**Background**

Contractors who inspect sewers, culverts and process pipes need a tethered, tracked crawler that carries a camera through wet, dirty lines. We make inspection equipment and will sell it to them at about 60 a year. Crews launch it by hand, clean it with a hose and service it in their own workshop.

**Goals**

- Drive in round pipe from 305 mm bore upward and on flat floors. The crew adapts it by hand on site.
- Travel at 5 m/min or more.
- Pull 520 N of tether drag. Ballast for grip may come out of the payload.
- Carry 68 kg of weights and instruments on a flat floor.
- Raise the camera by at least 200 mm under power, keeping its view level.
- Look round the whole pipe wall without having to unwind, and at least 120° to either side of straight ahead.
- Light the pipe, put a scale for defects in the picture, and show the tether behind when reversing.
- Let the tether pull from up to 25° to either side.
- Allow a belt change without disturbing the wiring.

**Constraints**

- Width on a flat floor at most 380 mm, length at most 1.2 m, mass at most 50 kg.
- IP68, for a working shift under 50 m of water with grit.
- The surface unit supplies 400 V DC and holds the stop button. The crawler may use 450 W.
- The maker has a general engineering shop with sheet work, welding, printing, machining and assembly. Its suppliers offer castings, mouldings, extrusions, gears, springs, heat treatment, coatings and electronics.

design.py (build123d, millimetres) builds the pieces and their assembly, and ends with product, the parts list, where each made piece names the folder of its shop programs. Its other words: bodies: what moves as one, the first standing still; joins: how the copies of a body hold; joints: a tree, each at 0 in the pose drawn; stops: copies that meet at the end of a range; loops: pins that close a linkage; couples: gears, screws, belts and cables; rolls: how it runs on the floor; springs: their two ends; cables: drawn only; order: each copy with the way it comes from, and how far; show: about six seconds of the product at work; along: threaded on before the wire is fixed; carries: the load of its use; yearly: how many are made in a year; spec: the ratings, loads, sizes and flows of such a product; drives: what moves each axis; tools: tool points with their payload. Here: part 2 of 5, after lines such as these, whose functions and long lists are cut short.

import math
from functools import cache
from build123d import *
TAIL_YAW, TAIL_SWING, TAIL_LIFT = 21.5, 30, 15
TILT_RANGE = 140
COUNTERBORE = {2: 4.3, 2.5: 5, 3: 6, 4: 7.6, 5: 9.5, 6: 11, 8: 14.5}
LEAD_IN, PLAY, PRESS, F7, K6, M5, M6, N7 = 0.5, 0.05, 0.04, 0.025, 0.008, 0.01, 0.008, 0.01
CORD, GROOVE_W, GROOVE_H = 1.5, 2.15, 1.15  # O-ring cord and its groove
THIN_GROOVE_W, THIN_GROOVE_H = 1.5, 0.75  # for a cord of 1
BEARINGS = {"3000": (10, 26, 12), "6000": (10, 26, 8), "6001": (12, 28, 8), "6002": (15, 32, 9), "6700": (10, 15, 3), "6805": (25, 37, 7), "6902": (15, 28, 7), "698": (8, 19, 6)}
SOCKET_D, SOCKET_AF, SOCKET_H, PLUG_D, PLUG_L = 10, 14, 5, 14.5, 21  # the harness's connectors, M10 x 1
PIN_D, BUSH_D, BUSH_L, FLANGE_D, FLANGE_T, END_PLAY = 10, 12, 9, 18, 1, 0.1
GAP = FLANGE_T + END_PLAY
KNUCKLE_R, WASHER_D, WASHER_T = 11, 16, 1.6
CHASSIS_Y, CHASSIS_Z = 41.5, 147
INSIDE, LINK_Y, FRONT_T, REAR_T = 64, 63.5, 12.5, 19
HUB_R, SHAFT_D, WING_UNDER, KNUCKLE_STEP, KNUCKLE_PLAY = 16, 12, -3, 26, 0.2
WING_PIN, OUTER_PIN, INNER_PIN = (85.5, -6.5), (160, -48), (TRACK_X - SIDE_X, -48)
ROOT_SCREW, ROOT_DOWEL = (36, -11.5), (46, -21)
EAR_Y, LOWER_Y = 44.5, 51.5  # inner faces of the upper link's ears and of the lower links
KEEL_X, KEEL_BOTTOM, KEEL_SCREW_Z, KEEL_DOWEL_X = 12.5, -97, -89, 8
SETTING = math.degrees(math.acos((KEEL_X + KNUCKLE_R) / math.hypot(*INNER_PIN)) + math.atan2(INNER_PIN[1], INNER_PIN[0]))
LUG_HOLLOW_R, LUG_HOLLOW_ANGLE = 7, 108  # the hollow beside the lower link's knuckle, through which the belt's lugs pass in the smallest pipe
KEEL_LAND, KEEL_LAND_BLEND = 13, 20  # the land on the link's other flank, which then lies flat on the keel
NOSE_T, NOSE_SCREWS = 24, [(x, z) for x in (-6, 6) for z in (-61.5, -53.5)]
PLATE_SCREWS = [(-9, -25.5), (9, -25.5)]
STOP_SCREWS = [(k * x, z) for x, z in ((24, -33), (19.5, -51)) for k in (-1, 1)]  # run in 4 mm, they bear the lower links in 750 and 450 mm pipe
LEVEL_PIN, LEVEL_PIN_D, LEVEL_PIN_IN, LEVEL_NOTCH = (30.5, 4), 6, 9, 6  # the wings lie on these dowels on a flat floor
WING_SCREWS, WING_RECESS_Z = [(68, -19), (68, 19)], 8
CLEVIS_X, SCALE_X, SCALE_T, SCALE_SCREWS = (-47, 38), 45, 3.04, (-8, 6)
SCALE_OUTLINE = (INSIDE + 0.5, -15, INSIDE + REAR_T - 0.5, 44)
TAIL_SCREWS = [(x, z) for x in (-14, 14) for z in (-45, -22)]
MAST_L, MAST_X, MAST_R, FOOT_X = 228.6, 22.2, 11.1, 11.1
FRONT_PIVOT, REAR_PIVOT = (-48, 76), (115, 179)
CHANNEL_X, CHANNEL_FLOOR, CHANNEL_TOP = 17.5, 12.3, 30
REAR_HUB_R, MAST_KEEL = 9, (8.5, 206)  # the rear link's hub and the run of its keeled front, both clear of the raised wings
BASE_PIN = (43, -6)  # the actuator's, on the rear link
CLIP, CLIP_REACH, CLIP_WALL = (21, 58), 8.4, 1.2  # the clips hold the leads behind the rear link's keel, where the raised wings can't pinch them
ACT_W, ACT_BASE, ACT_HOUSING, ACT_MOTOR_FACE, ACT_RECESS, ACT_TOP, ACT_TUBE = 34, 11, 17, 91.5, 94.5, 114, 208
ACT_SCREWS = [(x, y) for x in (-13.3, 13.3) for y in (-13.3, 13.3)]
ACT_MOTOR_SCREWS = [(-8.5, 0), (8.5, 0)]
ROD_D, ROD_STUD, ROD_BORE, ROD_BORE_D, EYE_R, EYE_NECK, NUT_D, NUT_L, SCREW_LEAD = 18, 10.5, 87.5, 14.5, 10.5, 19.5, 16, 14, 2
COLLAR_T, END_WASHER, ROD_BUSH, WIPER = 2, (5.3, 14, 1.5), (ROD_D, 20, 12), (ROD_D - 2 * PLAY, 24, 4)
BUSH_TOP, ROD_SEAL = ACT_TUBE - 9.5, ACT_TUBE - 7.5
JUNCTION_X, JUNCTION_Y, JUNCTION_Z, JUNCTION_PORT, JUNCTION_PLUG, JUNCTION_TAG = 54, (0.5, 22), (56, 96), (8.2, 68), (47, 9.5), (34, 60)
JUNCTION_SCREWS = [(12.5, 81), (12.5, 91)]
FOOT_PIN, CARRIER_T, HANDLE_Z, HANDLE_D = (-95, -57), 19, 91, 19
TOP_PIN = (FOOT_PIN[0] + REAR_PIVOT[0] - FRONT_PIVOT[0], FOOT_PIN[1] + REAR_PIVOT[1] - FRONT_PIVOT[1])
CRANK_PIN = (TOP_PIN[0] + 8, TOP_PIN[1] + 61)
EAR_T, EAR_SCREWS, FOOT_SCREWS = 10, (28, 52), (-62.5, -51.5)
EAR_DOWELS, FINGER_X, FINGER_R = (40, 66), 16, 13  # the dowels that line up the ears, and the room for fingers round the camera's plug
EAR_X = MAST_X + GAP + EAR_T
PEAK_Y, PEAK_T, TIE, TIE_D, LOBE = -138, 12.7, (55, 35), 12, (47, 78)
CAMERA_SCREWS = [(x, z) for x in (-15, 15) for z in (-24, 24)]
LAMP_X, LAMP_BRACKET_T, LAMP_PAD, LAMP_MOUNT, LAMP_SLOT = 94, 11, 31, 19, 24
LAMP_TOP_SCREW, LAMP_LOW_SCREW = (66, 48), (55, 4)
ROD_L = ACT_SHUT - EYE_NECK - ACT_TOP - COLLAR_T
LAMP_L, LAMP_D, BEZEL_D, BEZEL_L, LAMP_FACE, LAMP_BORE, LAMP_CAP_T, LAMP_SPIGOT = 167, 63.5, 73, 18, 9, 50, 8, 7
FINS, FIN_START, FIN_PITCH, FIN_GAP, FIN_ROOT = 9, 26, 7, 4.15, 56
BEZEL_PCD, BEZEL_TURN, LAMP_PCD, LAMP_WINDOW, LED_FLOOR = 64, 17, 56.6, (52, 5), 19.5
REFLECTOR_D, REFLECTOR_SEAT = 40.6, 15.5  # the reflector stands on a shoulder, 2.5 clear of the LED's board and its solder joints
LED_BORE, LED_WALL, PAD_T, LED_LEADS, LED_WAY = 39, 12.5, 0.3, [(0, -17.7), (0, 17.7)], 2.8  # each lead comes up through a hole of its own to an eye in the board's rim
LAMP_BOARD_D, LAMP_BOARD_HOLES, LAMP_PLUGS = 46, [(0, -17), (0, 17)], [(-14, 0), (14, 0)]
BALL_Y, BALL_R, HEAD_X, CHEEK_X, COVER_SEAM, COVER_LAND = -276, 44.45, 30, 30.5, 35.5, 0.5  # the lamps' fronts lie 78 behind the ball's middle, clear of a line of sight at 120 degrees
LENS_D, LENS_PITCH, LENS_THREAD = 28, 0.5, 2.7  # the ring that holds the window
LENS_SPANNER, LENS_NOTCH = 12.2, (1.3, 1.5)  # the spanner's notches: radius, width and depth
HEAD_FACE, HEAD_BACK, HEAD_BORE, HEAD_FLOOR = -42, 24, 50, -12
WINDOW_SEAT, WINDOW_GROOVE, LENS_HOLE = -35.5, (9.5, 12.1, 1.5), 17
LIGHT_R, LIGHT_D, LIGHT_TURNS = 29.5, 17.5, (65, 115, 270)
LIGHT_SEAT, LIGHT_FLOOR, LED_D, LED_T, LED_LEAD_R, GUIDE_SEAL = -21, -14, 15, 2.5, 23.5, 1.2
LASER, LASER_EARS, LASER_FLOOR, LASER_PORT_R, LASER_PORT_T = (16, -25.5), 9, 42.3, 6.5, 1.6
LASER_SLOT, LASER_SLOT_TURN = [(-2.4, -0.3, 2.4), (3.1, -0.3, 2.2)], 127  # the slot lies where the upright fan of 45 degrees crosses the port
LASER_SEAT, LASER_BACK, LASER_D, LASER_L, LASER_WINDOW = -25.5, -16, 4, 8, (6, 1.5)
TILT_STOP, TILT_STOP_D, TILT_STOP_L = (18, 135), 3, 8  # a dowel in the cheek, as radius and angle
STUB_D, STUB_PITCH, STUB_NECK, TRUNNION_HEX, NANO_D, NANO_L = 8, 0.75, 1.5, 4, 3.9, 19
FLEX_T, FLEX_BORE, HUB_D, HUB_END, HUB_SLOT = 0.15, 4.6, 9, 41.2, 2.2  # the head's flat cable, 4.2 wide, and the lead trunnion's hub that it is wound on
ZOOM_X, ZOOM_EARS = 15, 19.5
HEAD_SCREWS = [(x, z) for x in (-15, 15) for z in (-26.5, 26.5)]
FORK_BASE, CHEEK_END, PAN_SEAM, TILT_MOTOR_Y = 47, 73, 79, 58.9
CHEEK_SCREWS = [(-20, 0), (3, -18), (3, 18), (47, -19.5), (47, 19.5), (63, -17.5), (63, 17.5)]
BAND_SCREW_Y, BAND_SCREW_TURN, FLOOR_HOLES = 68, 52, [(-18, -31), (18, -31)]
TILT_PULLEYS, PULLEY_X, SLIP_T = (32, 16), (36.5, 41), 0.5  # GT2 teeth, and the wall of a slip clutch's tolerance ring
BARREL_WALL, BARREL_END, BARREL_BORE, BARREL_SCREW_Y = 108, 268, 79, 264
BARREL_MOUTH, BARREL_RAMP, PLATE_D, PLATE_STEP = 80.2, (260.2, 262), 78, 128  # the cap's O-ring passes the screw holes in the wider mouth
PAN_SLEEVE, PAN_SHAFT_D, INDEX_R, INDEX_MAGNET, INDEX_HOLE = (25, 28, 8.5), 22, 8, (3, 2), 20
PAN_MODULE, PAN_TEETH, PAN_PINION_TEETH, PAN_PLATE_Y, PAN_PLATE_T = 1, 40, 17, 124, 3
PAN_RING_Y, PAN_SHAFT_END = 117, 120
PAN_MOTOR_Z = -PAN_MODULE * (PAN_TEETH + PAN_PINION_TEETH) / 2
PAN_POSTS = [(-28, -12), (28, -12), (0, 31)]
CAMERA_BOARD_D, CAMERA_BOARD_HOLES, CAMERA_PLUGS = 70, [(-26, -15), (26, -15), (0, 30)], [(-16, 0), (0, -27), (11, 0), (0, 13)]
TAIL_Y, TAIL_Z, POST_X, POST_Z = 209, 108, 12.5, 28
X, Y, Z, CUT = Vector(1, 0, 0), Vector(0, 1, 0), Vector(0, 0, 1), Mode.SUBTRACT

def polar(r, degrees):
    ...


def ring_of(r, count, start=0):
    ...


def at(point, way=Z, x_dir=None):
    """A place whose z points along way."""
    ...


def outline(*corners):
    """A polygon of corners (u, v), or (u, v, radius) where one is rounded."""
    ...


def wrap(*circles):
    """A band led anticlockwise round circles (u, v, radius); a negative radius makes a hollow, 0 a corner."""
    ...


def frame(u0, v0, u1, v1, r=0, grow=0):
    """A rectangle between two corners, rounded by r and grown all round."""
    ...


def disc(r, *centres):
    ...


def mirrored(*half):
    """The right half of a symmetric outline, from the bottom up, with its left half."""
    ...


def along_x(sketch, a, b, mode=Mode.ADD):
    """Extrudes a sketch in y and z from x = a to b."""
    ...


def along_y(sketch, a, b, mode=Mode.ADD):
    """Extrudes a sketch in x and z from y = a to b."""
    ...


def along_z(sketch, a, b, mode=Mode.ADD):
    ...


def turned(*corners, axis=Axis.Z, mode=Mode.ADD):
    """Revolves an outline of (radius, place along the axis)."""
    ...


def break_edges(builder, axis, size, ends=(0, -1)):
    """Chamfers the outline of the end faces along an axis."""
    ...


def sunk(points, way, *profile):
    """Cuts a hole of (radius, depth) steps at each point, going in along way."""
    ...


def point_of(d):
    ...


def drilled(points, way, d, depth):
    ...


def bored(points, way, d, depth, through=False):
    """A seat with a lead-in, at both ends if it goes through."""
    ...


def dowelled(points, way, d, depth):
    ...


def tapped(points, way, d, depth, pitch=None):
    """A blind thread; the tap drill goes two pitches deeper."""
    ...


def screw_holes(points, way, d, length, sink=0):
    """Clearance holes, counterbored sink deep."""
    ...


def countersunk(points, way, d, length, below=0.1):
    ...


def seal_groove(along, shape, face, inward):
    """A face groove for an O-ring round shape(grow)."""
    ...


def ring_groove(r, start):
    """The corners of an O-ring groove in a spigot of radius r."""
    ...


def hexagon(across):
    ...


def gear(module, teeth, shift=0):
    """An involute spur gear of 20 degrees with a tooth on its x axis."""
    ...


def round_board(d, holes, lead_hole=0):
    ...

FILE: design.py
def make_lever():
    """One blade of the scissors: a wing at +x, two knuckles on the centre shaft, and fingers at -x for the other track's lower links."""
    half, notch, top, shoulder, blend = EAR_Y - GAP, 27.5, 61, 71, 10
    fingers, hubs = ((-LOWER_Y, -KNUCKLE_STEP), (KNUCKLE_PLAY, KNUCKLE_STEP)), ((-INSIDE, -KNUCKLE_STEP), (KNUCKLE_PLAY, KNUCKLE_STEP))
    under = WING_UNDER - blend
    root = (math.sqrt((HUB_R + blend) ** 2 - under ** 2), under, -blend)
    neck = (WING_PIN[0] - math.sqrt((KNUCKLE_R + blend) ** 2 - (under - WING_PIN[1]) ** 2), under, -blend)
    throat = (-math.sqrt((HUB_R + blend) ** 2 - (WING_UNDER + blend) ** 2), WING_UNDER + blend, -blend)
    screw, dowel = (-ROOT_SCREW[0], ROOT_SCREW[1]), (-ROOT_DOWEL[0], ROOT_DOWEL[1])
    with BuildPart() as p:
        along_y(wrap((0, 0, HUB_R), root, neck, (*WING_PIN, KNUCKLE_R), (top - 5, HUB_R - 20, 20)), -INSIDE, INSIDE)
        for a, b in fingers:
            along_y(wrap((*screw, WING_UNDER - screw[1]), (*dowel, 7), (0, 0, HUB_R), throat), a, b)
        for a, b in ((hubs[0][1], hubs[1][0]), (hubs[1][1], INSIDE + 10)):
            along_z(frame(-60, a, notch, b, 5), -40, HUB_R, CUT)
        for k in (-1, 1):
            along_y(outline((34, HUB_R), (shoulder, 3.5), (shoulder, -30), (100, -30), (100, HUB_R)), k * half, k * INSIDE, CUT)
            bored([(WING_PIN[0], k * half, WING_PIN[1])], Y * -k, BUSH_D, BUSH_L + 1)
            along_y(frame(LEVEL_PIN[0] - 4.5, -20, LEVEL_PIN[0] + 4.5, LEVEL_PIN[1] + LEVEL_PIN_D / 2, 3.5), k * INSIDE, k * (INSIDE - LEVEL_NOTCH), CUT)
        drilled([(WING_PIN[0], -half, WING_PIN[1])], Y, 10.5, 2 * half)
        bored([(0, -INSIDE, 0)], Y, SHAFT_D, INSIDE + KNUCKLE_STEP, through=True)
        for hole in (screw, dowel):
            drilled([(hole[0], -LOWER_Y, hole[1])], Y, 5 if hole is screw else 6, LOWER_Y + KNUCKLE_STEP)
        along_z(wrap(*[(x, y, 5) for x, y in WING_SCREWS]), WING_RECESS_Z, HUB_R, CUT)
        drilled([(x, y, WING_RECESS_Z) for x, y in WING_SCREWS], -Z, 4, 14)
    return p.part


def lower_link_features(s, boss):
    """s is the side of the chassis that the link is drawn for, at the front; boss is how far it reaches back to its lever."""
    screw, dowel, pin = [(s * x, z) for x, z in (ROOT_SCREW, ROOT_DOWEL, INNER_PIN)]
    land = Vector(INNER_PIN) + Vector(-KNUCKLE_R - KEEL_LAND_BLEND, KEEL_LAND).rotate(Axis.Z, SETTING)
    hollow = Vector(INNER_PIN) + Vector(polar(KNUCKLE_R + LUG_HOLLOW_R, LUG_HOLLOW_ANGLE))
    rim = [(*ROOT_SCREW, 7.5), (land.X, land.Y, -KEEL_LAND_BLEND), (*INNER_PIN, KNUCKLE_R), (hollow.X, hollow.Y, -LUG_HOLLOW_R)]
    along_y(wrap(*[(s * x, z, r) for x, z, r in rim[::s]]), -LINK_Y, -LOWER_Y)
    if boss:
        along_y(wrap((*screw, 7), (*dowel, 6)), -LOWER_Y, boss - LOWER_Y)
    bored([(pin[0], -LINK_Y, pin[1])], Y, PIN_D, LINK_Y - LOWER_Y, through=True)
    screw_holes([(screw[0], -LINK_Y, screw[1])], Y, 5, LINK_Y - LOWER_Y + boss, 5.2)
    dowelled([(dowel[0], boss - LOWER_Y, dowel[1])], -Y, 6, 8)


def make_lower_link():
    with BuildPart() as p:
        lower_link_features(-1, 0)
    return p.part


def make_bossed_lower_link():
    with BuildPart() as p:
        lower_link_features(1, LOWER_Y - KNUCKLE_STEP)
    return p.part


def end_plate_holes(face, way, thick):
    dowelled([(k * LEVEL_PIN[0], face, LEVEL_PIN[1]) for k in (-1, 1)], way, LEVEL_PIN_D, LEVEL_PIN_IN)
    screw_holes([(0, face + way.Y * thick, KEEL_SCREW_Z)], -way, 5, thick)
    dowelled([(x, face, KEEL_SCREW_Z) for x in (-KEEL_DOWEL_X, KEEL_DOWEL_X)], way, 4, 6)


def make_front_plate():
    face = -INSIDE - FRONT_T
    with BuildPart() as p:
        along_y(outline(*mirrored((KEEL_X, KEEL_BOTTOM), (KEEL_X, -84, 10), (35, -43, 3), (36, HUB_R, 3))) - disc(18.5, (-44, -20), (44, -20)), face, -INSIDE)
        break_edges(p, Axis.Y, 0.6, [0])
        sunk([(0, face, 0)], Y, (8, 0), (8, 5), (SHAFT_D / 2, 5), (SHAFT_D / 2, FRONT_T))
        drilled([(x, face, z) for x, z in NOSE_SCREWS + PLATE_SCREWS], Y, 4, FRONT_T)
        sunk([(x, face, z) for x, z in PLATE_SCREWS], Y, (COUNTERBORE[4] / 2, 0), (COUNTERBORE[4] / 2, 4))
        drilled([(x, face, z) for x, z in STOP_SCREWS], Y, 6, FRONT_T)
        end_plate_holes(-INSIDE, -Y, FRONT_T)
    return p.part


def make_rear_plate():
    back, inner, (pin_y, pin_z) = INSIDE + REAR_T, MAST_X + GAP, (REAR_PIVOT[0] - CHASSIS_Y, REAR_PIVOT[1] - CHASSIS_Z)
    top, (right, left) = pin_z + 11, CLEVIS_X
    with BuildPart() as p:
        along_y(outline((KEEL_X, KEEL_BOTTOM), (KEEL_X, -86, 10), (22, -72, 10), (SCALE_X, -35, 10), (SCALE_X, HUB_R), (left, HUB_R, 3.5), (left, top), (inner, top), (inner, HUB_R, 3.5),
                        (-inner, HUB_R, 3.5), (-inner, top), (right, top), (right, -35, 10), (-22, -72, 10), (-KEEL_X, -86, 10), (-KEEL_X, KEEL_BOTTOM)), INSIDE, back)
        along_y(disc(12, (0, -63)), INSIDE, back, CUT)
        bored([(0, INSIDE, 0)], Y, SHAFT_D, REAR_T, through=True)
        bored([(right, pin_y, pin_z)], X, PIN_D, left - right, through=True)
        drilled([(x, INSIDE, z) for x, z in TAIL_SCREWS], Y, 6.6, REAR_T)
        sunk([(x, INSIDE, z) for x, z in TAIL_SCREWS], Y, (COUNTERBORE[6] / 2, 0), (COUNTERBORE[6] / 2, 7))
        tapped([(SCALE_X, pin_y, z) for z in SCALE_SCREWS], -X, 4, 9)
        end_plate_holes(INSIDE, Y, REAR_T)
    return p.part


def make_keel():
    with BuildPart() as p:
        along_x(outline(*mirrored((INSIDE, KEEL_BOTTOM), (INSIDE, -82), (44, -82, 7), (36, -85.5, 7))), -KEEL_X, KEEL_X)
        for k in (-1, 1):
            tapped([(0, k * INSIDE, KEEL_SCREW_Z)], Y * -k, 5, 16)
            dowelled([(x, k * INSIDE, KEEL_SCREW_Z) for x in (-KEEL_DOWEL_X, KEEL_DOWEL_X)], Y * -k, 4, 6.5)
    return p.part


def make_nose_block():
    back, (pin_y, pin_z) = -INSIDE - FRONT_T, (FRONT_PIVOT[0] - CHASSIS_Y, FRONT_PIVOT[1] - CHASSIS_Z)
    with BuildPart() as p:
        along_x(outline((back - NOSE_T, KEEL_BOTTOM, 1), (back, KEEL_BOTTOM), (back, -48.5), (back - NOSE_T, -48.5, 1)), -FOOT_X, FOOT_X)
        bored([(-FOOT_X, pin_y, pin_z)], X, BUSH_D, 2 * FOOT_X, through=True)
        screw_holes([(x, back - NOSE_T, z) for x, z in NOSE_SCREWS], Y, 4, NOSE_T, 4)
        screw_holes([(0, back - NOSE_T, KEEL_SCREW_Z)], Y, 5, NOSE_T, 5)
    return p.part


def make_centre_shaft():
    """Along z from the front plate's face. The head is pressed in; the far end is centred and threaded M12."""
    head, r, end = (16 + PRESS) / 2, (SHAFT_D - PLAY) / 2, FRONT_T + 2 * INSIDE + REAR_T + 30
    with BuildPart() as p:
        turned((0, 0), (head - 0.3, 0), (head, 0.3), (head, 5 - LEAD_IN), (head - LEAD_IN, 5), (r, 5), (r, end - 1.2), (r - 1.2, end), (2, end), (0, end - 3.5))
    return p.part


def clamp_nut_blank():
    with BuildPart() as p:
        turned((6, 0), (11, 0), (11, 3), (9, 3), (9, 22), (11, 22), (11, 36.5), (9.5, 38), (6, 38))
    return p.part


def make_clamp_nut():
    with BuildPart() as p:
        add(clamp_nut_blank())
        along_z(disc(12) - hexagon(19), 22, 38, CUT)  # for a 19 mm spanner
    return p.part


def make_scale_plate():
    """The left wing's top is read against the ticks, one for each 5 degrees of setting."""
    middle, edge = INSIDE + REAR_T / 2, SCALE_OUTLINE[0]
    with BuildPart() as p:
        along_x(frame(*SCALE_OUTLINE, 3), SCALE_X, SCALE_X + SCALE_T)
        screw_holes([(SCALE_X + SCALE_T, middle, z) for z in SCALE_SCREWS], -X, 4, SCALE_T)
        for z in scale_ticks():
            along_x(frame(edge + 1, z - 0.1, edge + 6, z + 0.1), SCALE_X + SCALE_T - 0.3, SCALE_X + SCALE_T, CUT)
    return p.part


def scale_ticks():
    return [HUB_R / math.cos(math.radians(a)) + SCALE_X * math.tan(math.radians(a)) for a in range(0, 26, 5)]


def make_tail_bracket():
    """About the tail's pivot. The post rests on the lower half of the fork's floor, and lifts until it meets the upper."""
    face, bottom, top = CHASSIS_Y + INSIDE + REAR_T - TAIL_Y, -14, 26
    lean = math.radians(TAIL_LIFT)
    crease = POST_X * math.tan(lean / 2)
    with BuildPart() as p:
        along_x(wrap((face, bottom, 0), (0, 0, -bottom), (face + 36, top - 20, 20), (face, top, 0)), -MAST_X, MAST_X)
        along_x(outline((-POST_X, -20), (20, -20), (20, 30), (-POST_X - (30 + crease) * math.tan(lean), 30), (-POST_X, -crease)), -POST_X - GAP, POST_X + GAP, CUT)
        along_z(frame(-14, face + 24, 14, -32, 7), bottom, top, CUT)
        bored([(-MAST_X, 0, 0)], X, PIN_D, 2 * MAST_X, through=True)
        tapped([(x, face, z + CHASSIS_Z - TAIL_Z) for x, z in TAIL_SCREWS], Y, 6, 15)
    return p.part


def make_pin(length):
    """Along z about its middle, a little shorter than the fork that clamps it."""
    r, end = (PIN_D - PLAY) / 2, length / 2 - 0.05
    with BuildPart() as p:
        turned((0, -end), (r - LEAD_IN, -end), (r, LEAD_IN - end), (r, end - LEAD_IN), (r - LEAD_IN, end), (0, end))
        for k in (-1, 1):
            tapped([(0, 0, k * end)], Z * -k, 6, 13)
    return p.part


def make_link_pin():
    return make_pin(2 * LINK_Y)


def make_mast_pin():
    return make_pin(2 * MAST_X)


def make_ear_pin():
    return make_pin(2 * EAR_X)


def make_clevis_pin():
    return make_pin(CLEVIS_X[1] - CLEVIS_X[0])


# ======== Mast and actuator
def make_front_link():
    fork, oval, oval_r, flare = FOOT_X + GAP, (46, 76), 10, 8.5
    with BuildPart() as p:
        along_x(wrap((0, 0, MAST_R), (0, MAST_L, MAST_R)), -MAST_X, MAST_X)
        break_edges(p, Axis.X, 0.6)
        along_y(frame(-fork, -20, fork, 25.5, 3.5) + frame(-fork, 100, fork, MAST_L + 20, 6.5), -MAST_R, MAST_R, CUT)
        along_y(wrap(*[(0, z, oval_r) for z in oval]), -MAST_R, MAST_R, CUT)
        chamfer(p.faces().filter_by(Axis.Y).sort_by(Axis.Y)[0].inner_wires()[0].edges(), flare)
        bored([(-MAST_X, 0, z) for z in (0, MAST_L)], X, PIN_D, 2 * MAST_X, through=True)
    return p.part


def make_rear_link():
    """A channel for the actuator, with a keeled front that folds between the raised wings."""
    eye, flat, fork, blend = 10, 7.5, 12.5, 7
    neck = (-blend, math.sqrt((REAR_HUB_R + blend) ** 2 - blend ** 2), -blend)
    with BuildPart() as p:
        along_x(wrap((0, 0, REAR_HUB_R), (*BASE_PIN, eye), (CHANNEL_TOP + 20, 48, -20), (CHANNEL_TOP - 20, 205, 20), (0, MAST_L, MAST_R), (-blend, MAST_L - 16.7, -blend), neck), -MAST_X, MAST_X)
        along_z(frame(-CHANNEL_X, CHANNEL_FLOOR, CHANNEL_X, 60), -20, MAST_L + 20, CUT)
        along_y(frame(-fork, 138, fork, MAST_L + 20, 6.5), -20, 20, CUT)
        for k in (-1, 1):
            along_z(outline((k * (flat - 5), -5), (k * (MAST_X + 5), -5), (k * (MAST_X + 5), MAST_X + 5 - flat)), *MAST_KEEL, CUT)
        bored([(-MAST_X, 0, z) for z in (0, MAST_L)], X, BUSH_D, 2 * MAST_X, through=True)
        bored([(-MAST_X, *BASE_PIN)], X, PIN_D, 2 * MAST_X, through=True)
        drilled([(-MAST_X, *CLIP)], X, 4, 2 * MAST_X)
    return p.part


def actuator_square():
    return frame(-ACT_W / 2, -ACT_W / 2, ACT_W / 2, ACT_W / 2, 2)


def motor_room(grow=0):
    return disc(12.5 + grow)


def junction_port(grow=0):
    return disc(3 + grow, JUNCTION_PORT)


def make_actuator_housing():
    _, outer, width = BEARINGS["3000"]
    with BuildPart() as p:
        along_z(actuator_square(), ACT_HOUSING, ACT_TOP)
        bored([(0, 0, ACT_HOUSING)], Z, 25, ACT_MOTOR_FACE - ACT_HOUSING)
        bored([(0, 0, ACT_TOP)], -Z, outer, width)
        along_z(disc(5.5), ACT_MOTOR_FACE, ACT_TOP, CUT)
        along_z(disc(11.25), ACT_RECESS, ACT_TOP, CUT)
        screw_holes([(x, y, ACT_RECESS) for x, y in ACT_MOTOR_SCREWS], -Z, 2.5, ACT_RECESS - ACT_MOTOR_FACE)
        tapped([(x, y, ACT_HOUSING) for x, y in ACT_SCREWS], Z, 3, 8)
        tapped([(x, y, ACT_TOP) for x, y in ACT_SCREWS], -Z, 3, 8)
        drilled([(ACT_W / 2, *JUNCTION_PORT)], -X, 6, 12)
        tapped([(ACT_W / 2, y, z) for y, z in JUNCTION_SCREWS], -X, 3, 7)
    return p.part


def make_actuator_base():
    eye = CHANNEL_X - GAP
    with BuildPart() as p:
        along_z(actuator_square(), ACT_BASE, ACT_HOUSING)
        along_x(outline((-9.5, -9.5, 9.5), (9.5, -9.5, 9.5), (9.5, ACT_BASE), (-9.5, ACT_BASE)), -eye, eye)
        along_z(disc((25 - PLAY) / 2), ACT_HOUSING, ACT_HOUSING + 2)
        seal_groove(along_z, motor_room, ACT_HOUSING, -1)
        bored([(-eye, 0, 0)], X, BUSH_D, 2 * eye, through=True)
        screw_holes([(x, y, ACT_BASE) for x, y in ACT_SCREWS], Z, 3, ACT_HOUSING - ACT_BASE)
    return p.part


def screw_tube_blank():
    """The rod runs in a bush and passes an O-ring and a wiper; it doesn't touch the tube."""
    r, gland, groove, bush, wiper, seat = 13.5, ROD_D / 2 + 0.1, ROD_D / 2 + GROOVE_H, ROD_BUSH[1] / 2, WIPER[1] / 2, ACT_TUBE - WIPER[2]
    with BuildPart() as p:
        turned((11.25, ACT_TOP), (23.5, ACT_TOP), (23.5, ACT_TOP + 6), (r, ACT_TOP + 6), (r, ACT_TUBE - 0.3), (r - 0.3, ACT_TUBE), (wiper + 0.3, ACT_TUBE), (wiper, ACT_TUBE - 0.3), (wiper, seat), (gland, seat),
               (gland, ROD_SEAL + GROOVE_W), (groove, ROD_SEAL + GROOVE_W), (groove, ROD_SEAL), (gland, ROD_SEAL), (gland, BUSH_TOP + 0.6), (bush - 0.25, BUSH_TOP + 0.6), (bush - 0.25, BUSH_TOP), (bush, BUSH_TOP),
               (bush, ACT_TOP + 1 + LEAD_IN), (bush + LEAD_IN, ACT_TOP + 1), (11.25, ACT_TOP + 1))
    return p.part


def make_screw_tube():
    with BuildPart() as p:
        add(screw_tube_blank())
        along_z(actuator_square(), ACT_TOP, ACT_TUBE, Mode.INTERSECT)
        seal_groove(along_z, motor_room, ACT_TOP, 1)
        screw_holes([(x, y, ACT_TOP) for x, y in ACT_SCREWS], Z, 3, 6)
    return p.part


def make_push_rod(stock=0):
    """Along z from its lower end, which is tapped M16 x 1 for the nut; the stud is threaded M8 x 1. stock: what is left for grinding."""
    r, edge, end, thread_end = ROD_D / 2 - PLAY + stock, ROD_D / 2 - 0.35, ROD_L + ROD_STUD, NUT_L + 1.5
    with BuildPart() as p:
        turned((NUT_D / 2, 0), (edge, 0), (r, 0.8), (r, ROD_L - 0.8), (edge, ROD_L), (3.3, ROD_L), (3.3, ROD_L + 1.5), (4, ROD_L + 1.5), (4, end - 0.7), (3.3, end), (0, end),
               (0, ROD_BORE + point_of(ROD_BORE_D)), (ROD_BORE_D / 2, ROD_BORE), (ROD_BORE_D / 2, thread_end + 2), (7.5, thread_end + 2), (7.5, thread_end), (NUT_D / 2, thread_end))
    return p.part


def make_rod_eye():
    r = FLANGE_D / 2
    with BuildPart() as p:
        along_x(outline((-r, -EYE_NECK), (r, -EYE_NECK), (r, r, r), (-r, r, r)), -FOOT_X, FOOT_X)
        bored([(-FOOT_X, 0, 0)], X, BUSH_D, 2 * FOOT_X, through=True)
        along_z(disc(4), -EYE_NECK, 0, CUT)  # M8 x 1
    return p.part


def make_junction_block():
    (x, y), face = JUNCTION_PLUG, ACT_W / 2
    with BuildPart() as p:
        along_z(frame(face, JUNCTION_Y[0], JUNCTION_X, JUNCTION_Y[1], 1.5), *JUNCTION_Z)
        drilled([(face, *JUNCTION_PORT)], X, 6, x - face)
        seal_groove(along_x, junction_port, face, 1)
        tapped([(x, y, JUNCTION_Z[0])], Z, SOCKET_D, 13, 1)
        tapped([(JUNCTION_TAG[0], JUNCTION_Y[0], JUNCTION_TAG[1])], Y, 2.5, 7)
        screw_holes([(JUNCTION_X, a, z) for a, z in JUNCTION_SCREWS], -X, 3, JUNCTION_X - face, 8)
    return p.part


# ======== Carrier
def make_carrier_plate():
    bottom, tongue = FOOT_PIN[1] - MAST_R, -45
    half = [(FOOT_X, bottom, 0), (FOOT_X + 5, tongue - 4, -5), (56, -8, 10), (61, 44, 13), (*LOBE, 21), (20, 91, -5), (0, HANDLE_Z, HANDLE_D / 2)]
    with BuildPart() as p:
        along_y(wrap(*mirrored(*half)), 0, CARRIER_T)
        along_y(disc(12.7, LOBE, (-LOBE[0], LOBE[1])) + disc(15.5, (0, 62)), 0, CARRIER_T, CUT)
        along_y(wrap((-FINGER_X, 0, FINGER_R), (FINGER_X, 0, FINGER_R)), 0, CARRIER_T, CUT)
        faces = p.faces().filter_by(Axis.Y)
        fillet([e for f in faces for e in f.edges().filter_by(GeomType.CIRCLE) if abs(e.radius - 12.7) < 0.01], 3)
        fillet([e for f in p.faces().filter_by(Axis.Y) for e in f.outer_wire().edges()], 2)
        dowelled([(k * (EAR_X - EAR_T / 2), CARRIER_T, z) for k in (-1, 1) for z in EAR_DOWELS], -Y, 4, 6.5)
        screw_holes([(k * (EAR_X - EAR_T / 2), 0, z) for k in (-1, 1) for z in EAR_SCREWS], Y, 5, CARRIER_T, 6)
        screw_holes([(x, CARRIER_T, z) for x, z in CAMERA_SCREWS] + [(0, CARRIER_T, z) for z in FOOT_SCREWS], -Y, 5, CARRIER_T, 5.5)
        screw_holes([(k * x, CARRIER_T, z) for k in (-1, 1) for x, z in (TIE, LAMP_LOW_SCREW)], -Y, 6, CARRIER_T, 6.5)
        screw_holes([(0, CARRIER_T, HANDLE_Z)], -Y, 6, CARRIER_T, 6.5)
        drilled([(k * LAMP_TOP_SCREW[0], 0, LAMP_TOP_SCREW[1]) for k in (-1, 1)], Y, 5, CARRIER_T)
    return p.part


def make_peak_plate():
    x, z = TIE
    half = [(39, 18, 0), (x, z, 9), (63, 81, -36), (0, HANDLE_Z, HANDLE_D / 2)]
    with BuildPart() as p:
        along_y(wrap(*mirrored(*half)) - disc(BALL_R + 0.1), PEAK_Y, PEAK_Y + PEAK_T)
        break_edges(p, Axis.Y, 0.6)
        screw_holes([(0, PEAK_Y, HANDLE_Z)], Y, 8, PEAK_T)
        screw_holes([(k * x, PEAK_Y, z) for k in (-1, 1)], Y, 8, PEAK_T)
        drilled([(k * a, PEAK_Y, b) for k in (-1, 1) for a, b in ((11.5, 81), (28, 41))], Y, 4, PEAK_T)  # M4, for accessories
    return p.part


def stay(d, length):
    """A bar along z, tapped M8 in front and M6 behind."""
    turned((0, 0), (d / 2 - LEAD_IN, 0), (d / 2, LEAD_IN), (d / 2, length - LEAD_IN), (d / 2 - LEAD_IN, length), (0, length))
    tapped([(0, 0, 0)], Z, 8, 16)
    tapped([(0, 0, length)], -Z, 6, 15)


def make_handle():
    with BuildPart() as p:
        stay(HANDLE_D - 1, -PEAK_Y - PEAK_T)
    return p.part


def make_tie_rod():
    with BuildPart() as p:
        stay(TIE_D, -PEAK_Y - PEAK_T - LAMP_BRACKET_T)
    return p.part


def make_foot():
    y, z = FOOT_PIN
    with BuildPart() as p:
        along_x(outline((y - MAST_R, z - MAST_R, MAST_R), (0, z - MAST_R), (0, z + MAST_R), (y - MAST_R, z + MAST_R, MAST_R)), -FOOT_X, FOOT_X)
        bored([(-FOOT_X, y, z)], X, BUSH_D, 2 * FOOT_X, through=True)
        tapped([(0, 0, h) for h in FOOT_SCREWS], -Y, 5, 14)
    return p.part


def ear_features(s):
    """A cheek for the rear link, with a boss that reaches in to the rod's eye."""
    inner, boss = EAR_X - EAR_T, FOOT_X + GAP
    along_x(wrap((CARRIER_T, 20, 0), (TOP_PIN[0], TOP_PIN[1] - 4, 17), (*CRANK_PIN, EYE_R), (CARRIER_T + 4, 98, -22), (CARRIER_T, 75, 0)), s * inner, s * EAR_X)
    along_x(disc(EYE_R, CRANK_PIN), s * boss, s * inner)
    bored([(s * EAR_X, *TOP_PIN)], X * -s, PIN_D, EAR_T, through=True)
    bored([(s * EAR_X, *CRANK_PIN)], X * -s, PIN_D, EAR_X - boss, through=True)
    tapped([(s * (EAR_X - EAR_T / 2), CARRIER_T, z) for z in EAR_SCREWS], Y, 5, 14)
    dowelled([(s * (EAR_X - EAR_T / 2), CARRIER_T, z) for z in EAR_DOWELS], Y, 4, 6)


def make_left_ear():
    with BuildPart() as p:
        ear_features(1)
    return p.part


def make_right_ear():
    with BuildPart() as p:
        ear_features(-1)
    return p.part

def lamp_bracket_features(s):
    corners = (LAMP_X + 19, -11, 4), (LAMP_X + 24.5, 9.5, 4)
    along_y(wrap((55, -5, 9), *corners, (*LAMP_TOP_SCREW, 9), (*TIE, 9)), -LAMP_BRACKET_T, 0)
    along_y(wrap((LAMP_X - 23, -9, 4), *corners, (LAMP_X - 23, 9.5, 4)), -LAMP_PAD, -LAMP_BRACKET_T)
    along_y(frame(LAMP_X - LAMP_SLOT / 2, -20, LAMP_X + LAMP_SLOT / 2, 20), -LAMP_PAD, -LAMP_BRACKET_T, CUT)  # fingers reach the plug from above and below
    along_y(disc(9, (LAMP_X, 0)), -LAMP_PAD, 0, CUT)
    screw_holes([(LAMP_X + k * LAMP_MOUNT, 0, 0) for k in (-1, 1)], -Y, 5, LAMP_PAD, 9)
    screw_holes([(LAMP_TOP_SCREW[0], -LAMP_BRACKET_T, LAMP_TOP_SCREW[1])], Y, 5, LAMP_BRACKET_T, 3)
    screw_holes([(TIE[0], 0, TIE[1])], -Y, 6, LAMP_BRACKET_T)
    drilled([(LAMP_LOW_SCREW[0], 0, LAMP_LOW_SCREW[1])], -Y, 6, LAMP_BRACKET_T)
    if s < 0:
        mirror(about=Plane.YZ, mode=Mode.REPLACE)


def make_left_lamp_bracket():
    with BuildPart() as p:
        lamp_bracket_features(1)
    return p.part


def make_right_lamp_bracket():
    with BuildPart() as p:
        lamp_bracket_features(-1)
    return p.part


# ======== Lamp
def lamp_body_blank():
    face, end, spigot, fin_end = LAMP_FACE + 0.2, LAMP_L - LAMP_CAP_T, 28, FIN_START + FINS * FIN_PITCH
    bore, seat, gland = LED_BORE / 2, REFLECTOR_D / 2, 24.8
    tip = lambda z: BEZEL_D / 2 - 0.5 - 3 * (z - FIN_START) / (fin_end - FIN_START)
    fins = [c for z in range(FIN_START, fin_end, FIN_PITCH) for c in ((tip(z), z), (FIN_ROOT / 2, z), (FIN_ROOT / 2, z + FIN_GAP), (tip(z + FIN_GAP), z + FIN_GAP))]
    with BuildPart() as p:
        turned((0, LED_FLOOR), (bore, LED_FLOOR), (bore, REFLECTOR_SEAT), (seat, REFLECTOR_SEAT), (seat, LAMP_FACE + 2.7), (gland, LAMP_FACE + 2.7), (gland, face),
               (spigot - LEAD_IN, face), (spigot, face + LEAD_IN), (spigot, BEZEL_L),
               (tip(FIN_START), BEZEL_L), *fins, (tip(fin_end), fin_end), (LAMP_D / 2, fin_end), (LAMP_D / 2, end),
               (LAMP_BORE / 2 + LEAD_IN, end), (LAMP_BORE / 2, end - LEAD_IN), (LAMP_BORE / 2, fin_end + 4), (bore, fin_end + 4), (bore, LED_FLOOR + LED_WALL), (0, LED_FLOOR + LED_WALL))
    return p.part


def make_lamp_body():
    with BuildPart() as p:
        add(lamp_body_blank())
        drilled([(x, y, BEZEL_L) for x, y in ring_of(BEZEL_PCD / 2, 4)], Z, 3, FIN_START - BEZEL_L)
        tapped([(x, y, LAMP_L - LAMP_CAP_T) for x, y in ring_of(LAMP_PCD / 2, 4, 45)], -Z, 2.5, 8)
        drilled([(x, y, LED_FLOOR) for x, y in LED_LEADS], Z, LED_WAY, LED_WALL)
    return p.part


def bezel_blank():
    (d, t), mouth = LAMP_WINDOW, 24
    with BuildPart() as p:
        turned((mouth + 2, 0), (BEZEL_D / 2, 0, 9), (BEZEL_D / 2, BEZEL_L), (28.05 + LEAD_IN, BEZEL_L), (28.05, BEZEL_L - LEAD_IN), (28.05, LAMP_FACE - 0.2), (d / 2 + 0.2, LAMP_FACE - 0.2),
               (d / 2 + 0.2, LAMP_FACE - t), (mouth, LAMP_FACE - t), (mouth, 2))
    return p.part


def make_bezel():
    with BuildPart() as p:
        add(bezel_blank())
        screw_holes([(x, y, 0) for x, y in ring_of(BEZEL_PCD / 2, 4)], Z, 3, BEZEL_L, 4)
    return p.part


def make_reflector():
    with BuildPart() as p:
        r, rim, foot = REFLECTOR_D / 2 + PRESS, LAMP_FACE + 0.4, REFLECTOR_SEAT
        turned((18.5, rim), (r, rim), (r, foot - 0.3), (r - 0.3, foot), (16.3, foot), (16.3, foot - 0.5))
    return p.part


def lamp_cap_blank():
    r, face = (LAMP_BORE - PLAY) / 2, LAMP_L - LAMP_CAP_T
    tip = face - LAMP_SPIGOT
    with BuildPart() as p:
        turned((0, tip), (r - LEAD_IN, tip), (r, tip + LEAD_IN), *ring_groove(r, tip + 2.5), (r, face), (LAMP_D / 2, face), (LAMP_D / 2, LAMP_L - 0.3), (LAMP_D / 2 - 0.3, LAMP_L), (0, LAMP_L))
    return p.part


def make_lamp_cap():
    with BuildPart() as p:
        add(lamp_cap_blank())
        screw_holes([(x, y, LAMP_L) for x, y in ring_of(LAMP_PCD / 2, 4, 45)], -Z, 2.5, LAMP_CAP_T, 2.8)
        tapped([(x, y, LAMP_L) for k in (-1, 1) for x, y in ring_of(LAMP_MOUNT, 2, k * BEZEL_TURN)], -Z, 5, 9.6)
        drilled([(0, 0, LAMP_L)], -Z, SOCKET_D, LAMP_CAP_T + LAMP_SPIGOT)
        tapped([(x, y, LAMP_L - LAMP_CAP_T - LAMP_SPIGOT) for x, y in LAMP_BOARD_HOLES], Z, 3, 7)
    return p.part


def make_lamp_board():
    return round_board(LAMP_BOARD_D, LAMP_BOARD_HOLES, 5)


# ======== Camera
def ball_width(y):
    return math.sqrt(BALL_R ** 2 - y ** 2)


def laser_seat(s):
    """The floor of a laser port's recess, its z pointing out of the ball and its x through the two ears."""
    x, z = s * LASER[0], LASER[1]
    out = Vector(x, -ball_width(math.hypot(x, z)), z).normalized()
    run = Vector(s, 0.7, -0.33)
    return at(out * LASER_FLOOR, out, run - out * run.dot(out))


def laser_outline(grow=0):
    """A round body, blended into an ear on each side."""
    ear, blend = 2.4, 3.5
    run = (LASER_EARS ** 2 + (LASER_PORT_R + blend) ** 2 - (ear + blend) ** 2) / (2 * LASER_EARS)
    rise = math.sqrt((LASER_PORT_R + blend) ** 2 - run ** 2)
    side = lambda k: [(-k * LASER_EARS, 0, ear + grow), (-k * run, -k * rise, grow - blend), (0, 0, LASER_PORT_R + grow), (k * run, -k * rise, grow - blend)]
    return wrap(*side(1), *side(-1))


def laser_lead_hole(s):
    """Where the hole for a laser's leads starts in the head's floor, and its way."""
    out = Vector(s * LASER[0], 0, LASER[1]).normalized()
    return [out * 20 + Y * (HEAD_FLOOR + 1.5)], (out - Y * 0.9).normalized()


def ball(y0, y1):
    """The ball between two planes."""
    with BuildSketch() as section:
        Circle(BALL_R)
        add(frame(0, y0, BALL_R + 1, y1), mode=Mode.INTERSECT)
    revolve(section.sketch, Axis.Y)


def head_blank(threaded=True):
    r, core, thread_end = HEAD_BORE / 2, (LENS_D - LENS_PITCH) / 2, HEAD_FACE + LENS_THREAD
    mouth = [(LENS_D / 2, HEAD_FACE), (LENS_D / 2, thread_end), (core, thread_end)] if threaded else [(core, HEAD_FACE)]
    with BuildPart() as p:
        ball(HEAD_FACE, HEAD_BACK)
        turned((0, HEAD_FACE), *mouth, (core, -37.5), (13.1, -37.5), (13.1, WINDOW_SEAT), (LENS_HOLE / 2, WINDOW_SEAT), (LENS_HOLE / 2, -32), (12.5, -32), (12.5, HEAD_FLOOR),
               (r, HEAD_FLOOR), (r, HEAD_BACK - LEAD_IN), (r + LEAD_IN, HEAD_BACK), (0, HEAD_BACK), axis=Axis.Y, mode=CUT)
    return p.part


def tilt_slot():
    """The track of the stop dowel in the head's side; its ends meet the dowel at the ends of the tilt."""
    (r, middle), play = TILT_STOP, 0.25
    half, sweep = TILT_STOP_D / 2 + play, TILT_RANGE - math.degrees(play / r)
    with BuildSketch() as sketch:
        with BuildLine(mode=Mode.PRIVATE) as track:
            CenterArc((0, 0), r, middle - sweep, 2 * sweep)
        SlotArc(track.wire(), 2 * half)
    return sketch.sketch


def make_head():
    with BuildPart() as p:
        add(head_blank())
        along_x(disc(BALL_R + 1), -HEAD_X, HEAD_X, Mode.INTERSECT)
        inner, outer, deep = WINDOW_GROOVE
        along_y(disc(outer) - disc(inner), WINDOW_SEAT, WINDOW_SEAT + deep, CUT)  # the water presses the window's O-ring onto the inner wall
        along_x(tilt_slot(), HEAD_X, COVER_SEAM - TILT_STOP_L - 0.3, CUT)
        for turn in LIGHT_TURNS:
            x, z = polar(LIGHT_R, turn)
            along_y(disc(LIGHT_D / 2, (x, z)), HEAD_FACE, LIGHT_SEAT, CUT)
            bored([(x, LIGHT_SEAT, z)], Y, LED_D, LIGHT_FLOOR - LIGHT_SEAT)
            along_y(Rot(0, 0, turn) * frame(LIGHT_R + 7.5, -15, BALL_R, 15), HEAD_FACE, -21.7, CUT)  # blunts the well's outer lip
        drilled([(x, LIGHT_FLOOR, z) for x, z in (polar(LED_LEAD_R, turn) for turn in LIGHT_TURNS)], Y, 2.6, HEAD_FLOOR - LIGHT_FLOOR + 1)
        for s in (-1, 1):
            sunk([(s * HEAD_X, 0, 0)], X * -s, (STUB_D / 2 + 0.3, 0), (STUB_D / 2 + 0.05, 0.25), (STUB_D / 2 + 0.05, STUB_NECK), (STUB_D / 2, STUB_NECK), (STUB_D / 2, 8))  # O-ring seat and M8 x 0.75
            seat = laser_seat(s)
            extrude(seat * laser_outline(0.1), amount=5, dir=seat.z_axis.direction, mode=CUT)
            tapped([(seat * Pos(k * LASER_EARS, 0)).position for k in (-1, 1)], -seat.z_axis.direction, 2, 4)
            along_y(disc(LASER_WINDOW[0] / 2 + PLAY, (s * LASER[0], LASER[1])), HEAD_FACE, LASER_SEAT, CUT)
            along_y(disc(LASER_D / 2 + PLAY, (s * LASER[0], LASER[1])), LASER_SEAT, LASER_BACK, CUT)
            drilled(*laser_lead_hole(s), 2.5, 12)
        tapped([(k * ZOOM_EARS, HEAD_FLOOR, 0) for k in (-1, 1)], -Y, 2.5, 5.5)
        tapped([(x, HEAD_BACK, z) for x, z in HEAD_SCREWS], -Y, 3, 8)
    return p.part


def head_cap_blank():
    r, tip = (HEAD_BORE - PLAY) / 2, HEAD_BACK - 5
    with BuildPart() as p:
        ball(HEAD_BACK, BALL_R - 0.6)
        turned((0, HEAD_BACK), (r, HEAD_BACK), *reversed(ring_groove(r, tip + 1.4)), (r, tip + LEAD_IN), (r - LEAD_IN, tip), (0, tip), axis=Axis.Y)
        turned((0, tip), (22, tip), (22, 33), (0, 33), axis=Axis.Y, mode=CUT)
    return p.part


def make_head_cap():
    with BuildPart() as p:
        add(head_cap_blank())
        along_x(disc(BALL_R + 1), -HEAD_X, HEAD_X, Mode.INTERSECT)
        screw_holes([(x, BALL_R, z) for x, z in HEAD_SCREWS], -Y, 3, BALL_R - HEAD_BACK, BALL_R - HEAD_BACK - 3)
    return p.part


def lens_ring_blank():
    r, relief, thread_end = LENS_D / 2, LENS_D / 2 - 0.6, LENS_THREAD - 0.3
    with BuildPart() as p:
        turned((13, 0), (r, 0), (r, thread_end), (relief, thread_end), (relief, 3.5), (10.8, 3.5), (10.8, 2.4))
    return p.part


def make_lens_ring():
    """Threaded M28 x 0.5, and turned in with a pin spanner by two notches."""
    wide, deep = LENS_NOTCH
    with BuildPart() as p:
        add(lens_ring_blank())
        along_z(wrap(*[(x, y, wide / 2) for x, y in ring_of(LENS_SPANNER, 2, 45)]), 0, deep, CUT)
    return p.part


def light_guide_length():
    return LIGHT_SEAT + (ball_width(LIGHT_R - LIGHT_D / 2) + ball_width(LIGHT_R + LIGHT_D / 2)) / 2


def light_guide_blank():
    """Along z from the shoulder that takes the water's load; the spigot carries an O-ring and stops short of the LED."""
    r, spigot, tip = LIGHT_D / 2 - 2 * PLAY, LED_D / 2 - PLAY, LIGHT_SEAT - LIGHT_FLOOR + LED_T + 0.2
    root, low, end = LED_D / 2 - THIN_GROOVE_H, -GUIDE_SEAL - THIN_GROOVE_W, light_guide_length() + r + 0.5
    with BuildPart() as p:
        turned((0, tip), (spigot - 0.3, tip), (spigot, tip + 0.3), (spigot, low), (root, low), (root, -GUIDE_SEAL), (spigot, -GUIDE_SEAL), (spigot, 0), (r, 0), (r, end), (0, end))
    return p.part


def make_light_guide():
    """Its end slopes with the ball, lowest at +x."""
    with BuildPart() as p:
        add(light_guide_blank())
        split(bisect_by=Plane(origin=(0, 0, light_guide_length()), z_dir=(1, 0, 1)), keep=Keep.BOTTOM)
    return p.part


def make_laser_port():
    """As it lies on the left; the right one is turned over."""
    with BuildPart() as p:
        along_z(laser_outline(), 0, LASER_PORT_T)
        along_z(Rot(0, 0, LASER_SLOT_TURN) * wrap(*LASER_SLOT), 0, LASER_PORT_T, CUT)
        screw_holes([(k * LASER_EARS, 0, 0) for k in (-1, 1)], Z, 2, LASER_PORT_T)
    return p.part


def trunnion_blank(pulley):
    """Along z, which is the ball's x. It screws into the head over an O-ring; its collar bears on the bearing's inner ring, so the pair keeps the head in the middle of the fork."""
    bore, stub, r, collar, tip, (start, end) = (TRUNNION_HEX if pulley else FLEX_BORE) / 2, STUB_D / 2, (10 + K6) / 2, 5.75, HEAD_BORE / 2 - 1, PULLEY_X
    neck, low = stub + 0.05 - THIN_GROOVE_H, HEAD_X - STUB_NECK
    outside = [(5, start), (5, end - 0.3), (4.7, end), (bore, end)] if pulley else [(HUB_D / 2, start), (HUB_D / 2, HUB_END - 0.3), (HUB_D / 2 - 0.3, HUB_END), (bore, HUB_END)]
    with BuildPart() as p:
        turned((bore, tip), (stub - LEAD_IN, tip), (stub, tip + LEAD_IN), (stub, low), (neck, low), (neck, HEAD_X), (r - 0.3, HEAD_X), (r, HEAD_X + 0.6), (r, COVER_SEAM), (collar, COVER_SEAM), (collar, start), *outside)
    return p.part


def make_pulley_trunnion():
    with BuildPart() as p:
        add(trunnion_blank(pulley=True))
        along_z(hexagon(TRUNNION_HEX), 0, PULLEY_X[1], CUT)  # for the key
    return p.part


def make_lead_trunnion():
    """The slot across its hub takes a tubular key, and then anchors the flat cable's coil."""
    with BuildPart() as p:
        add(trunnion_blank(pulley=False))
        along_z(frame(-HUB_D, -HUB_SLOT / 2, HUB_D, HUB_SLOT / 2), PULLEY_X[0], HUB_END, CUT)
    return p.part


def belt_room(grow=0):
    return wrap((0, 0, 11.6 + grow), (TILT_MOTOR_Y, 0, 7 + grow))


def fork_blank():
    seat, gear_seat, end = (25 + K6) / 2, PAN_SHAFT_D / 2, PAN_SHAFT_END
    groove = (gear_seat, PAN_RING_Y), (10.5, PAN_RING_Y), (10.5, PAN_RING_Y + 1.3), (gear_seat, PAN_RING_Y + 1.3)  # for DIN 471 22 x 1.2
    with BuildPart() as p:
        turned((0, -BALL_R), (BALL_R, -BALL_R, BALL_R), (BALL_R, PAN_SEAM), (seat, PAN_SEAM), (seat, BARREL_WALL - LEAD_IN), (seat - LEAD_IN, BARREL_WALL),
               (gear_seat, BARREL_WALL), *groove, (gear_seat, end - LEAD_IN), (gear_seat - LEAD_IN, end), (5, end), (5, TILT_MOTOR_Y), (0, TILT_MOTOR_Y - point_of(10)), axis=Axis.Y)
        along_y(disc(BALL_R), -BALL_R, -34, CUT)
    return p.part


def band_screws(r):
    """Places and inward ways of the four screws round the fork's band."""
    return [((x * r, BAND_SCREW_Y, z * r), Vector(-x, 0, -z)) for k in (-1, 1) for x, z in ring_of(1, 2, k * BAND_SCREW_TURN)]


def make_fork():
    seat = BEARINGS["6700"][1] / 2  # H7: the outer ring slides in as its trunnion is screwed home
    with BuildPart() as p:
        add(fork_blank())
        along_z(frame(-CHEEK_X, -60, CHEEK_X, FORK_BASE, 10), -BALL_R, BALL_R, CUT)
        for s in (-1, 1):
            along_x(frame(-BALL_R, -BALL_R, CHEEK_END, BALL_R), s * COVER_SEAM, s * (BALL_R + 1), CUT)
            sunk([(s * COVER_SEAM, 0, 0)], X * -s, (7.8, 0), (seat, 0.3), (seat, 3), (5.8, 3), (5.8, 4.25), (5.1, 4.25), (5.1, 6))  # bearing and O-ring
            seal_groove(along_x, belt_room, s * COVER_SEAM, -s)
            drilled([(s * COVER_SEAM, y, z) for y, z in CHEEK_SCREWS[:3]], X * -s, 2.5, COVER_SEAM - CHEEK_X)
            tapped([(s * COVER_SEAM, y, z) for y, z in CHEEK_SCREWS[3:]], X * -s, 2.5, 6)
        drilled([(COVER_SEAM, TILT_MOTOR_Y, 0)], -X, 12, 2 * COVER_SEAM)  # the tilt motor
        sunk([(22, PAN_SEAM, 0)], -Y, (2.5, 0), (2.5, 5.6), (2.1, 5.6), (2.1, 7), (1.5, 7), (1.5, PAN_SEAM - TILT_MOTOR_Y))  # its set screw under a sealing plug
        drilled([(COVER_SEAM, *polar(*TILT_STOP))], -X, TILT_STOP_D, COVER_SEAM - CHEEK_X)
        drilled([(0, PAN_SHAFT_END, INDEX_R)], -Y, INDEX_MAGNET[0] + 2 * PLAY, INDEX_MAGNET[1])
        tapped([(x, FORK_BASE, z) for x, z in FLOOR_HOLES], Y, 3, 6)
        for point, way in band_screws(BALL_R):
            countersunk([point], way, 3, 3, 0.2)
            tapped([point], way, 3, 9.5)
    return p.part


def make_cheek_cover():
    rim = ball_width(COVER_SEAM + COVER_LAND)
    with BuildPart() as p:
        turned((0, -BALL_R), (BALL_R, -BALL_R, BALL_R), (BALL_R, CHEEK_END - 0.1), (0, CHEEK_END - 0.1), axis=Axis.Y)
        split(bisect_by=Plane.YZ.offset(COVER_SEAM))
        along_x(outline((-rim, -rim, rim), (CHEEK_END, -rim), (CHEEK_END, rim), (-rim, rim, rim)), COVER_SEAM, BALL_R + 1, Mode.INTERSECT)  # a land in place of a feather edge
        along_x(belt_room(), COVER_SEAM, 41.5, CUT)
        screw_holes([(BALL_R, y, z) for y, z in CHEEK_SCREWS], -X, 2.5, BALL_R - COVER_SEAM, BALL_R - COVER_SEAM - 1.6)
    return p.part


def barrel_blank():
    front, r, mouth, pilot, seat = PAN_SEAM + 0.5, BARREL_BORE / 2, BARREL_MOUTH / 2, PLATE_D / 2, (BEARINGS["6805"][1] - N7) / 2
    with BuildPart() as p:
        turned((19 + LEAD_IN, front), (BALL_R - 0.6, front), (BALL_R, front + 0.6), (BALL_R, BARREL_END), (mouth + LEAD_IN, BARREL_END), (mouth, BARREL_END - LEAD_IN), (mouth, BARREL_RAMP[1]), (r, BARREL_RAMP[0]),
               (r, PLATE_STEP + 1), (pilot, PLATE_STEP), (pilot, BARREL_WALL), (seat + LEAD_IN, BARREL_WALL), (seat, BARREL_WALL - LEAD_IN), (seat, 101), (16.5, 101), (16.5, 94.5), (seat, 94.5), (seat, 87),
               (19, 87), (19, front + LEAD_IN), axis=Axis.Y)
    return p.part


def barrel_screws(r):
    """Places and inward ways of the four screws round the barrel's rear end."""
    return [((x * r, BARREL_SCREW_Y, z * r), Vector(-x, 0, -z)) for x, z in ring_of(1, 4, 45)]


def make_barrel():
    with BuildPart() as p:
        add(barrel_blank())
        tapped([(x, BARREL_WALL, z) for x, z in PAN_POSTS], -Y, 3, 8)
        for point, way in barrel_screws(BALL_R):
            countersunk([point], way, 3, 6, 0.2)
    return p.part


def barrel_cap_blank():
    r, mouth, tip = (BARREL_BORE - PLAY) / 2, (BARREL_MOUTH - PLAY) / 2, BARREL_END - 12
    with BuildPart() as p:
        turned((0, tip), (r - LEAD_IN, tip), (r, tip + LEAD_IN), *ring_groove(r, tip + 1.5), (r, BARREL_RAMP[0] + 0.2), (mouth, BARREL_RAMP[1] + 0.2), (mouth, BARREL_END),
               (BALL_R, BARREL_END), (BALL_R, -BALL_Y - 0.6), (BALL_R - 0.6, -BALL_Y), (0, -BALL_Y), axis=Axis.Y)
    return p.part


def make_barrel_cap():
    with BuildPart() as p:
        add(barrel_cap_blank())
        drilled([(0, -BALL_Y, 0)], -Y, SOCKET_D, 20)
        tapped([(x, -BALL_Y, z) for x, z in CAMERA_SCREWS], -Y, 5, 13.5)
        tapped([(x, BARREL_END - 12, z) for x, z in CAMERA_BOARD_HOLES], Y, 3, 7)
        for point, way in barrel_screws(BARREL_MOUTH / 2):
            tapped([point], way, 3, 7.5)
    return p.part


def make_pan_gear():
    with BuildPart() as p:
        along_z(gear(PAN_MODULE, PAN_TEETH), 2, 9)
        along_z(disc(14), 0, 2)
        bored([(0, 0, 0)], Z, PAN_SHAFT_D + 2 * SLIP_T, 9, through=True)  # for the slip clutch's ring
    return p.part


def pan_pinion_blank():
    tip = PAN_MODULE * (PAN_PINION_TEETH / 2 + 1)
    with BuildPart() as p:
        turned((2, 0), (tip, 0), (tip, 6.5), (6, 6.5), (6, 11.5), (2, 11.5))
    return p.part


def make_pan_pinion():
    with BuildPart() as p:
        add(pan_pinion_blank())
        along_z(disc(12) - gear(PAN_MODULE, PAN_PINION_TEETH), 0, 6.5, CUT)
        drilled([(6, 0, 9)], -X, 3, 6)
    return p.part


def make_motor_plate():
    """Its rim is the pilot that sets the pan gears' centres."""
    with BuildPart() as p:
        along_y(disc((PLATE_D - PLAY) / 2), PAN_PLATE_Y, PAN_PLATE_Y + PAN_PLATE_T)
        break_edges(p, Axis.Y, LEAD_IN, [0])
        along_y(disc(5.5) + disc(3.5, (0, PAN_MOTOR_Z)) + disc(4, (0, INDEX_HOLE)), PAN_PLATE_Y, PAN_PLATE_Y + PAN_PLATE_T, CUT)
        screw_holes([(x, PAN_PLATE_Y, z) for x, z in PAN_POSTS], Y, 3, PAN_PLATE_T)
        screw_holes([(x, PAN_PLATE_Y, PAN_MOTOR_Z) for x in (-6, 6)], Y, 2, PAN_PLATE_T)
        drilled([(x, PAN_PLATE_Y, 0) for x in (-11.5, 11.5)], Y, 3, PAN_PLATE_T)
    return p.part


def make_camera_board():
    return round_board(CAMERA_BOARD_D, CAMERA_BOARD_HOLES, 5)
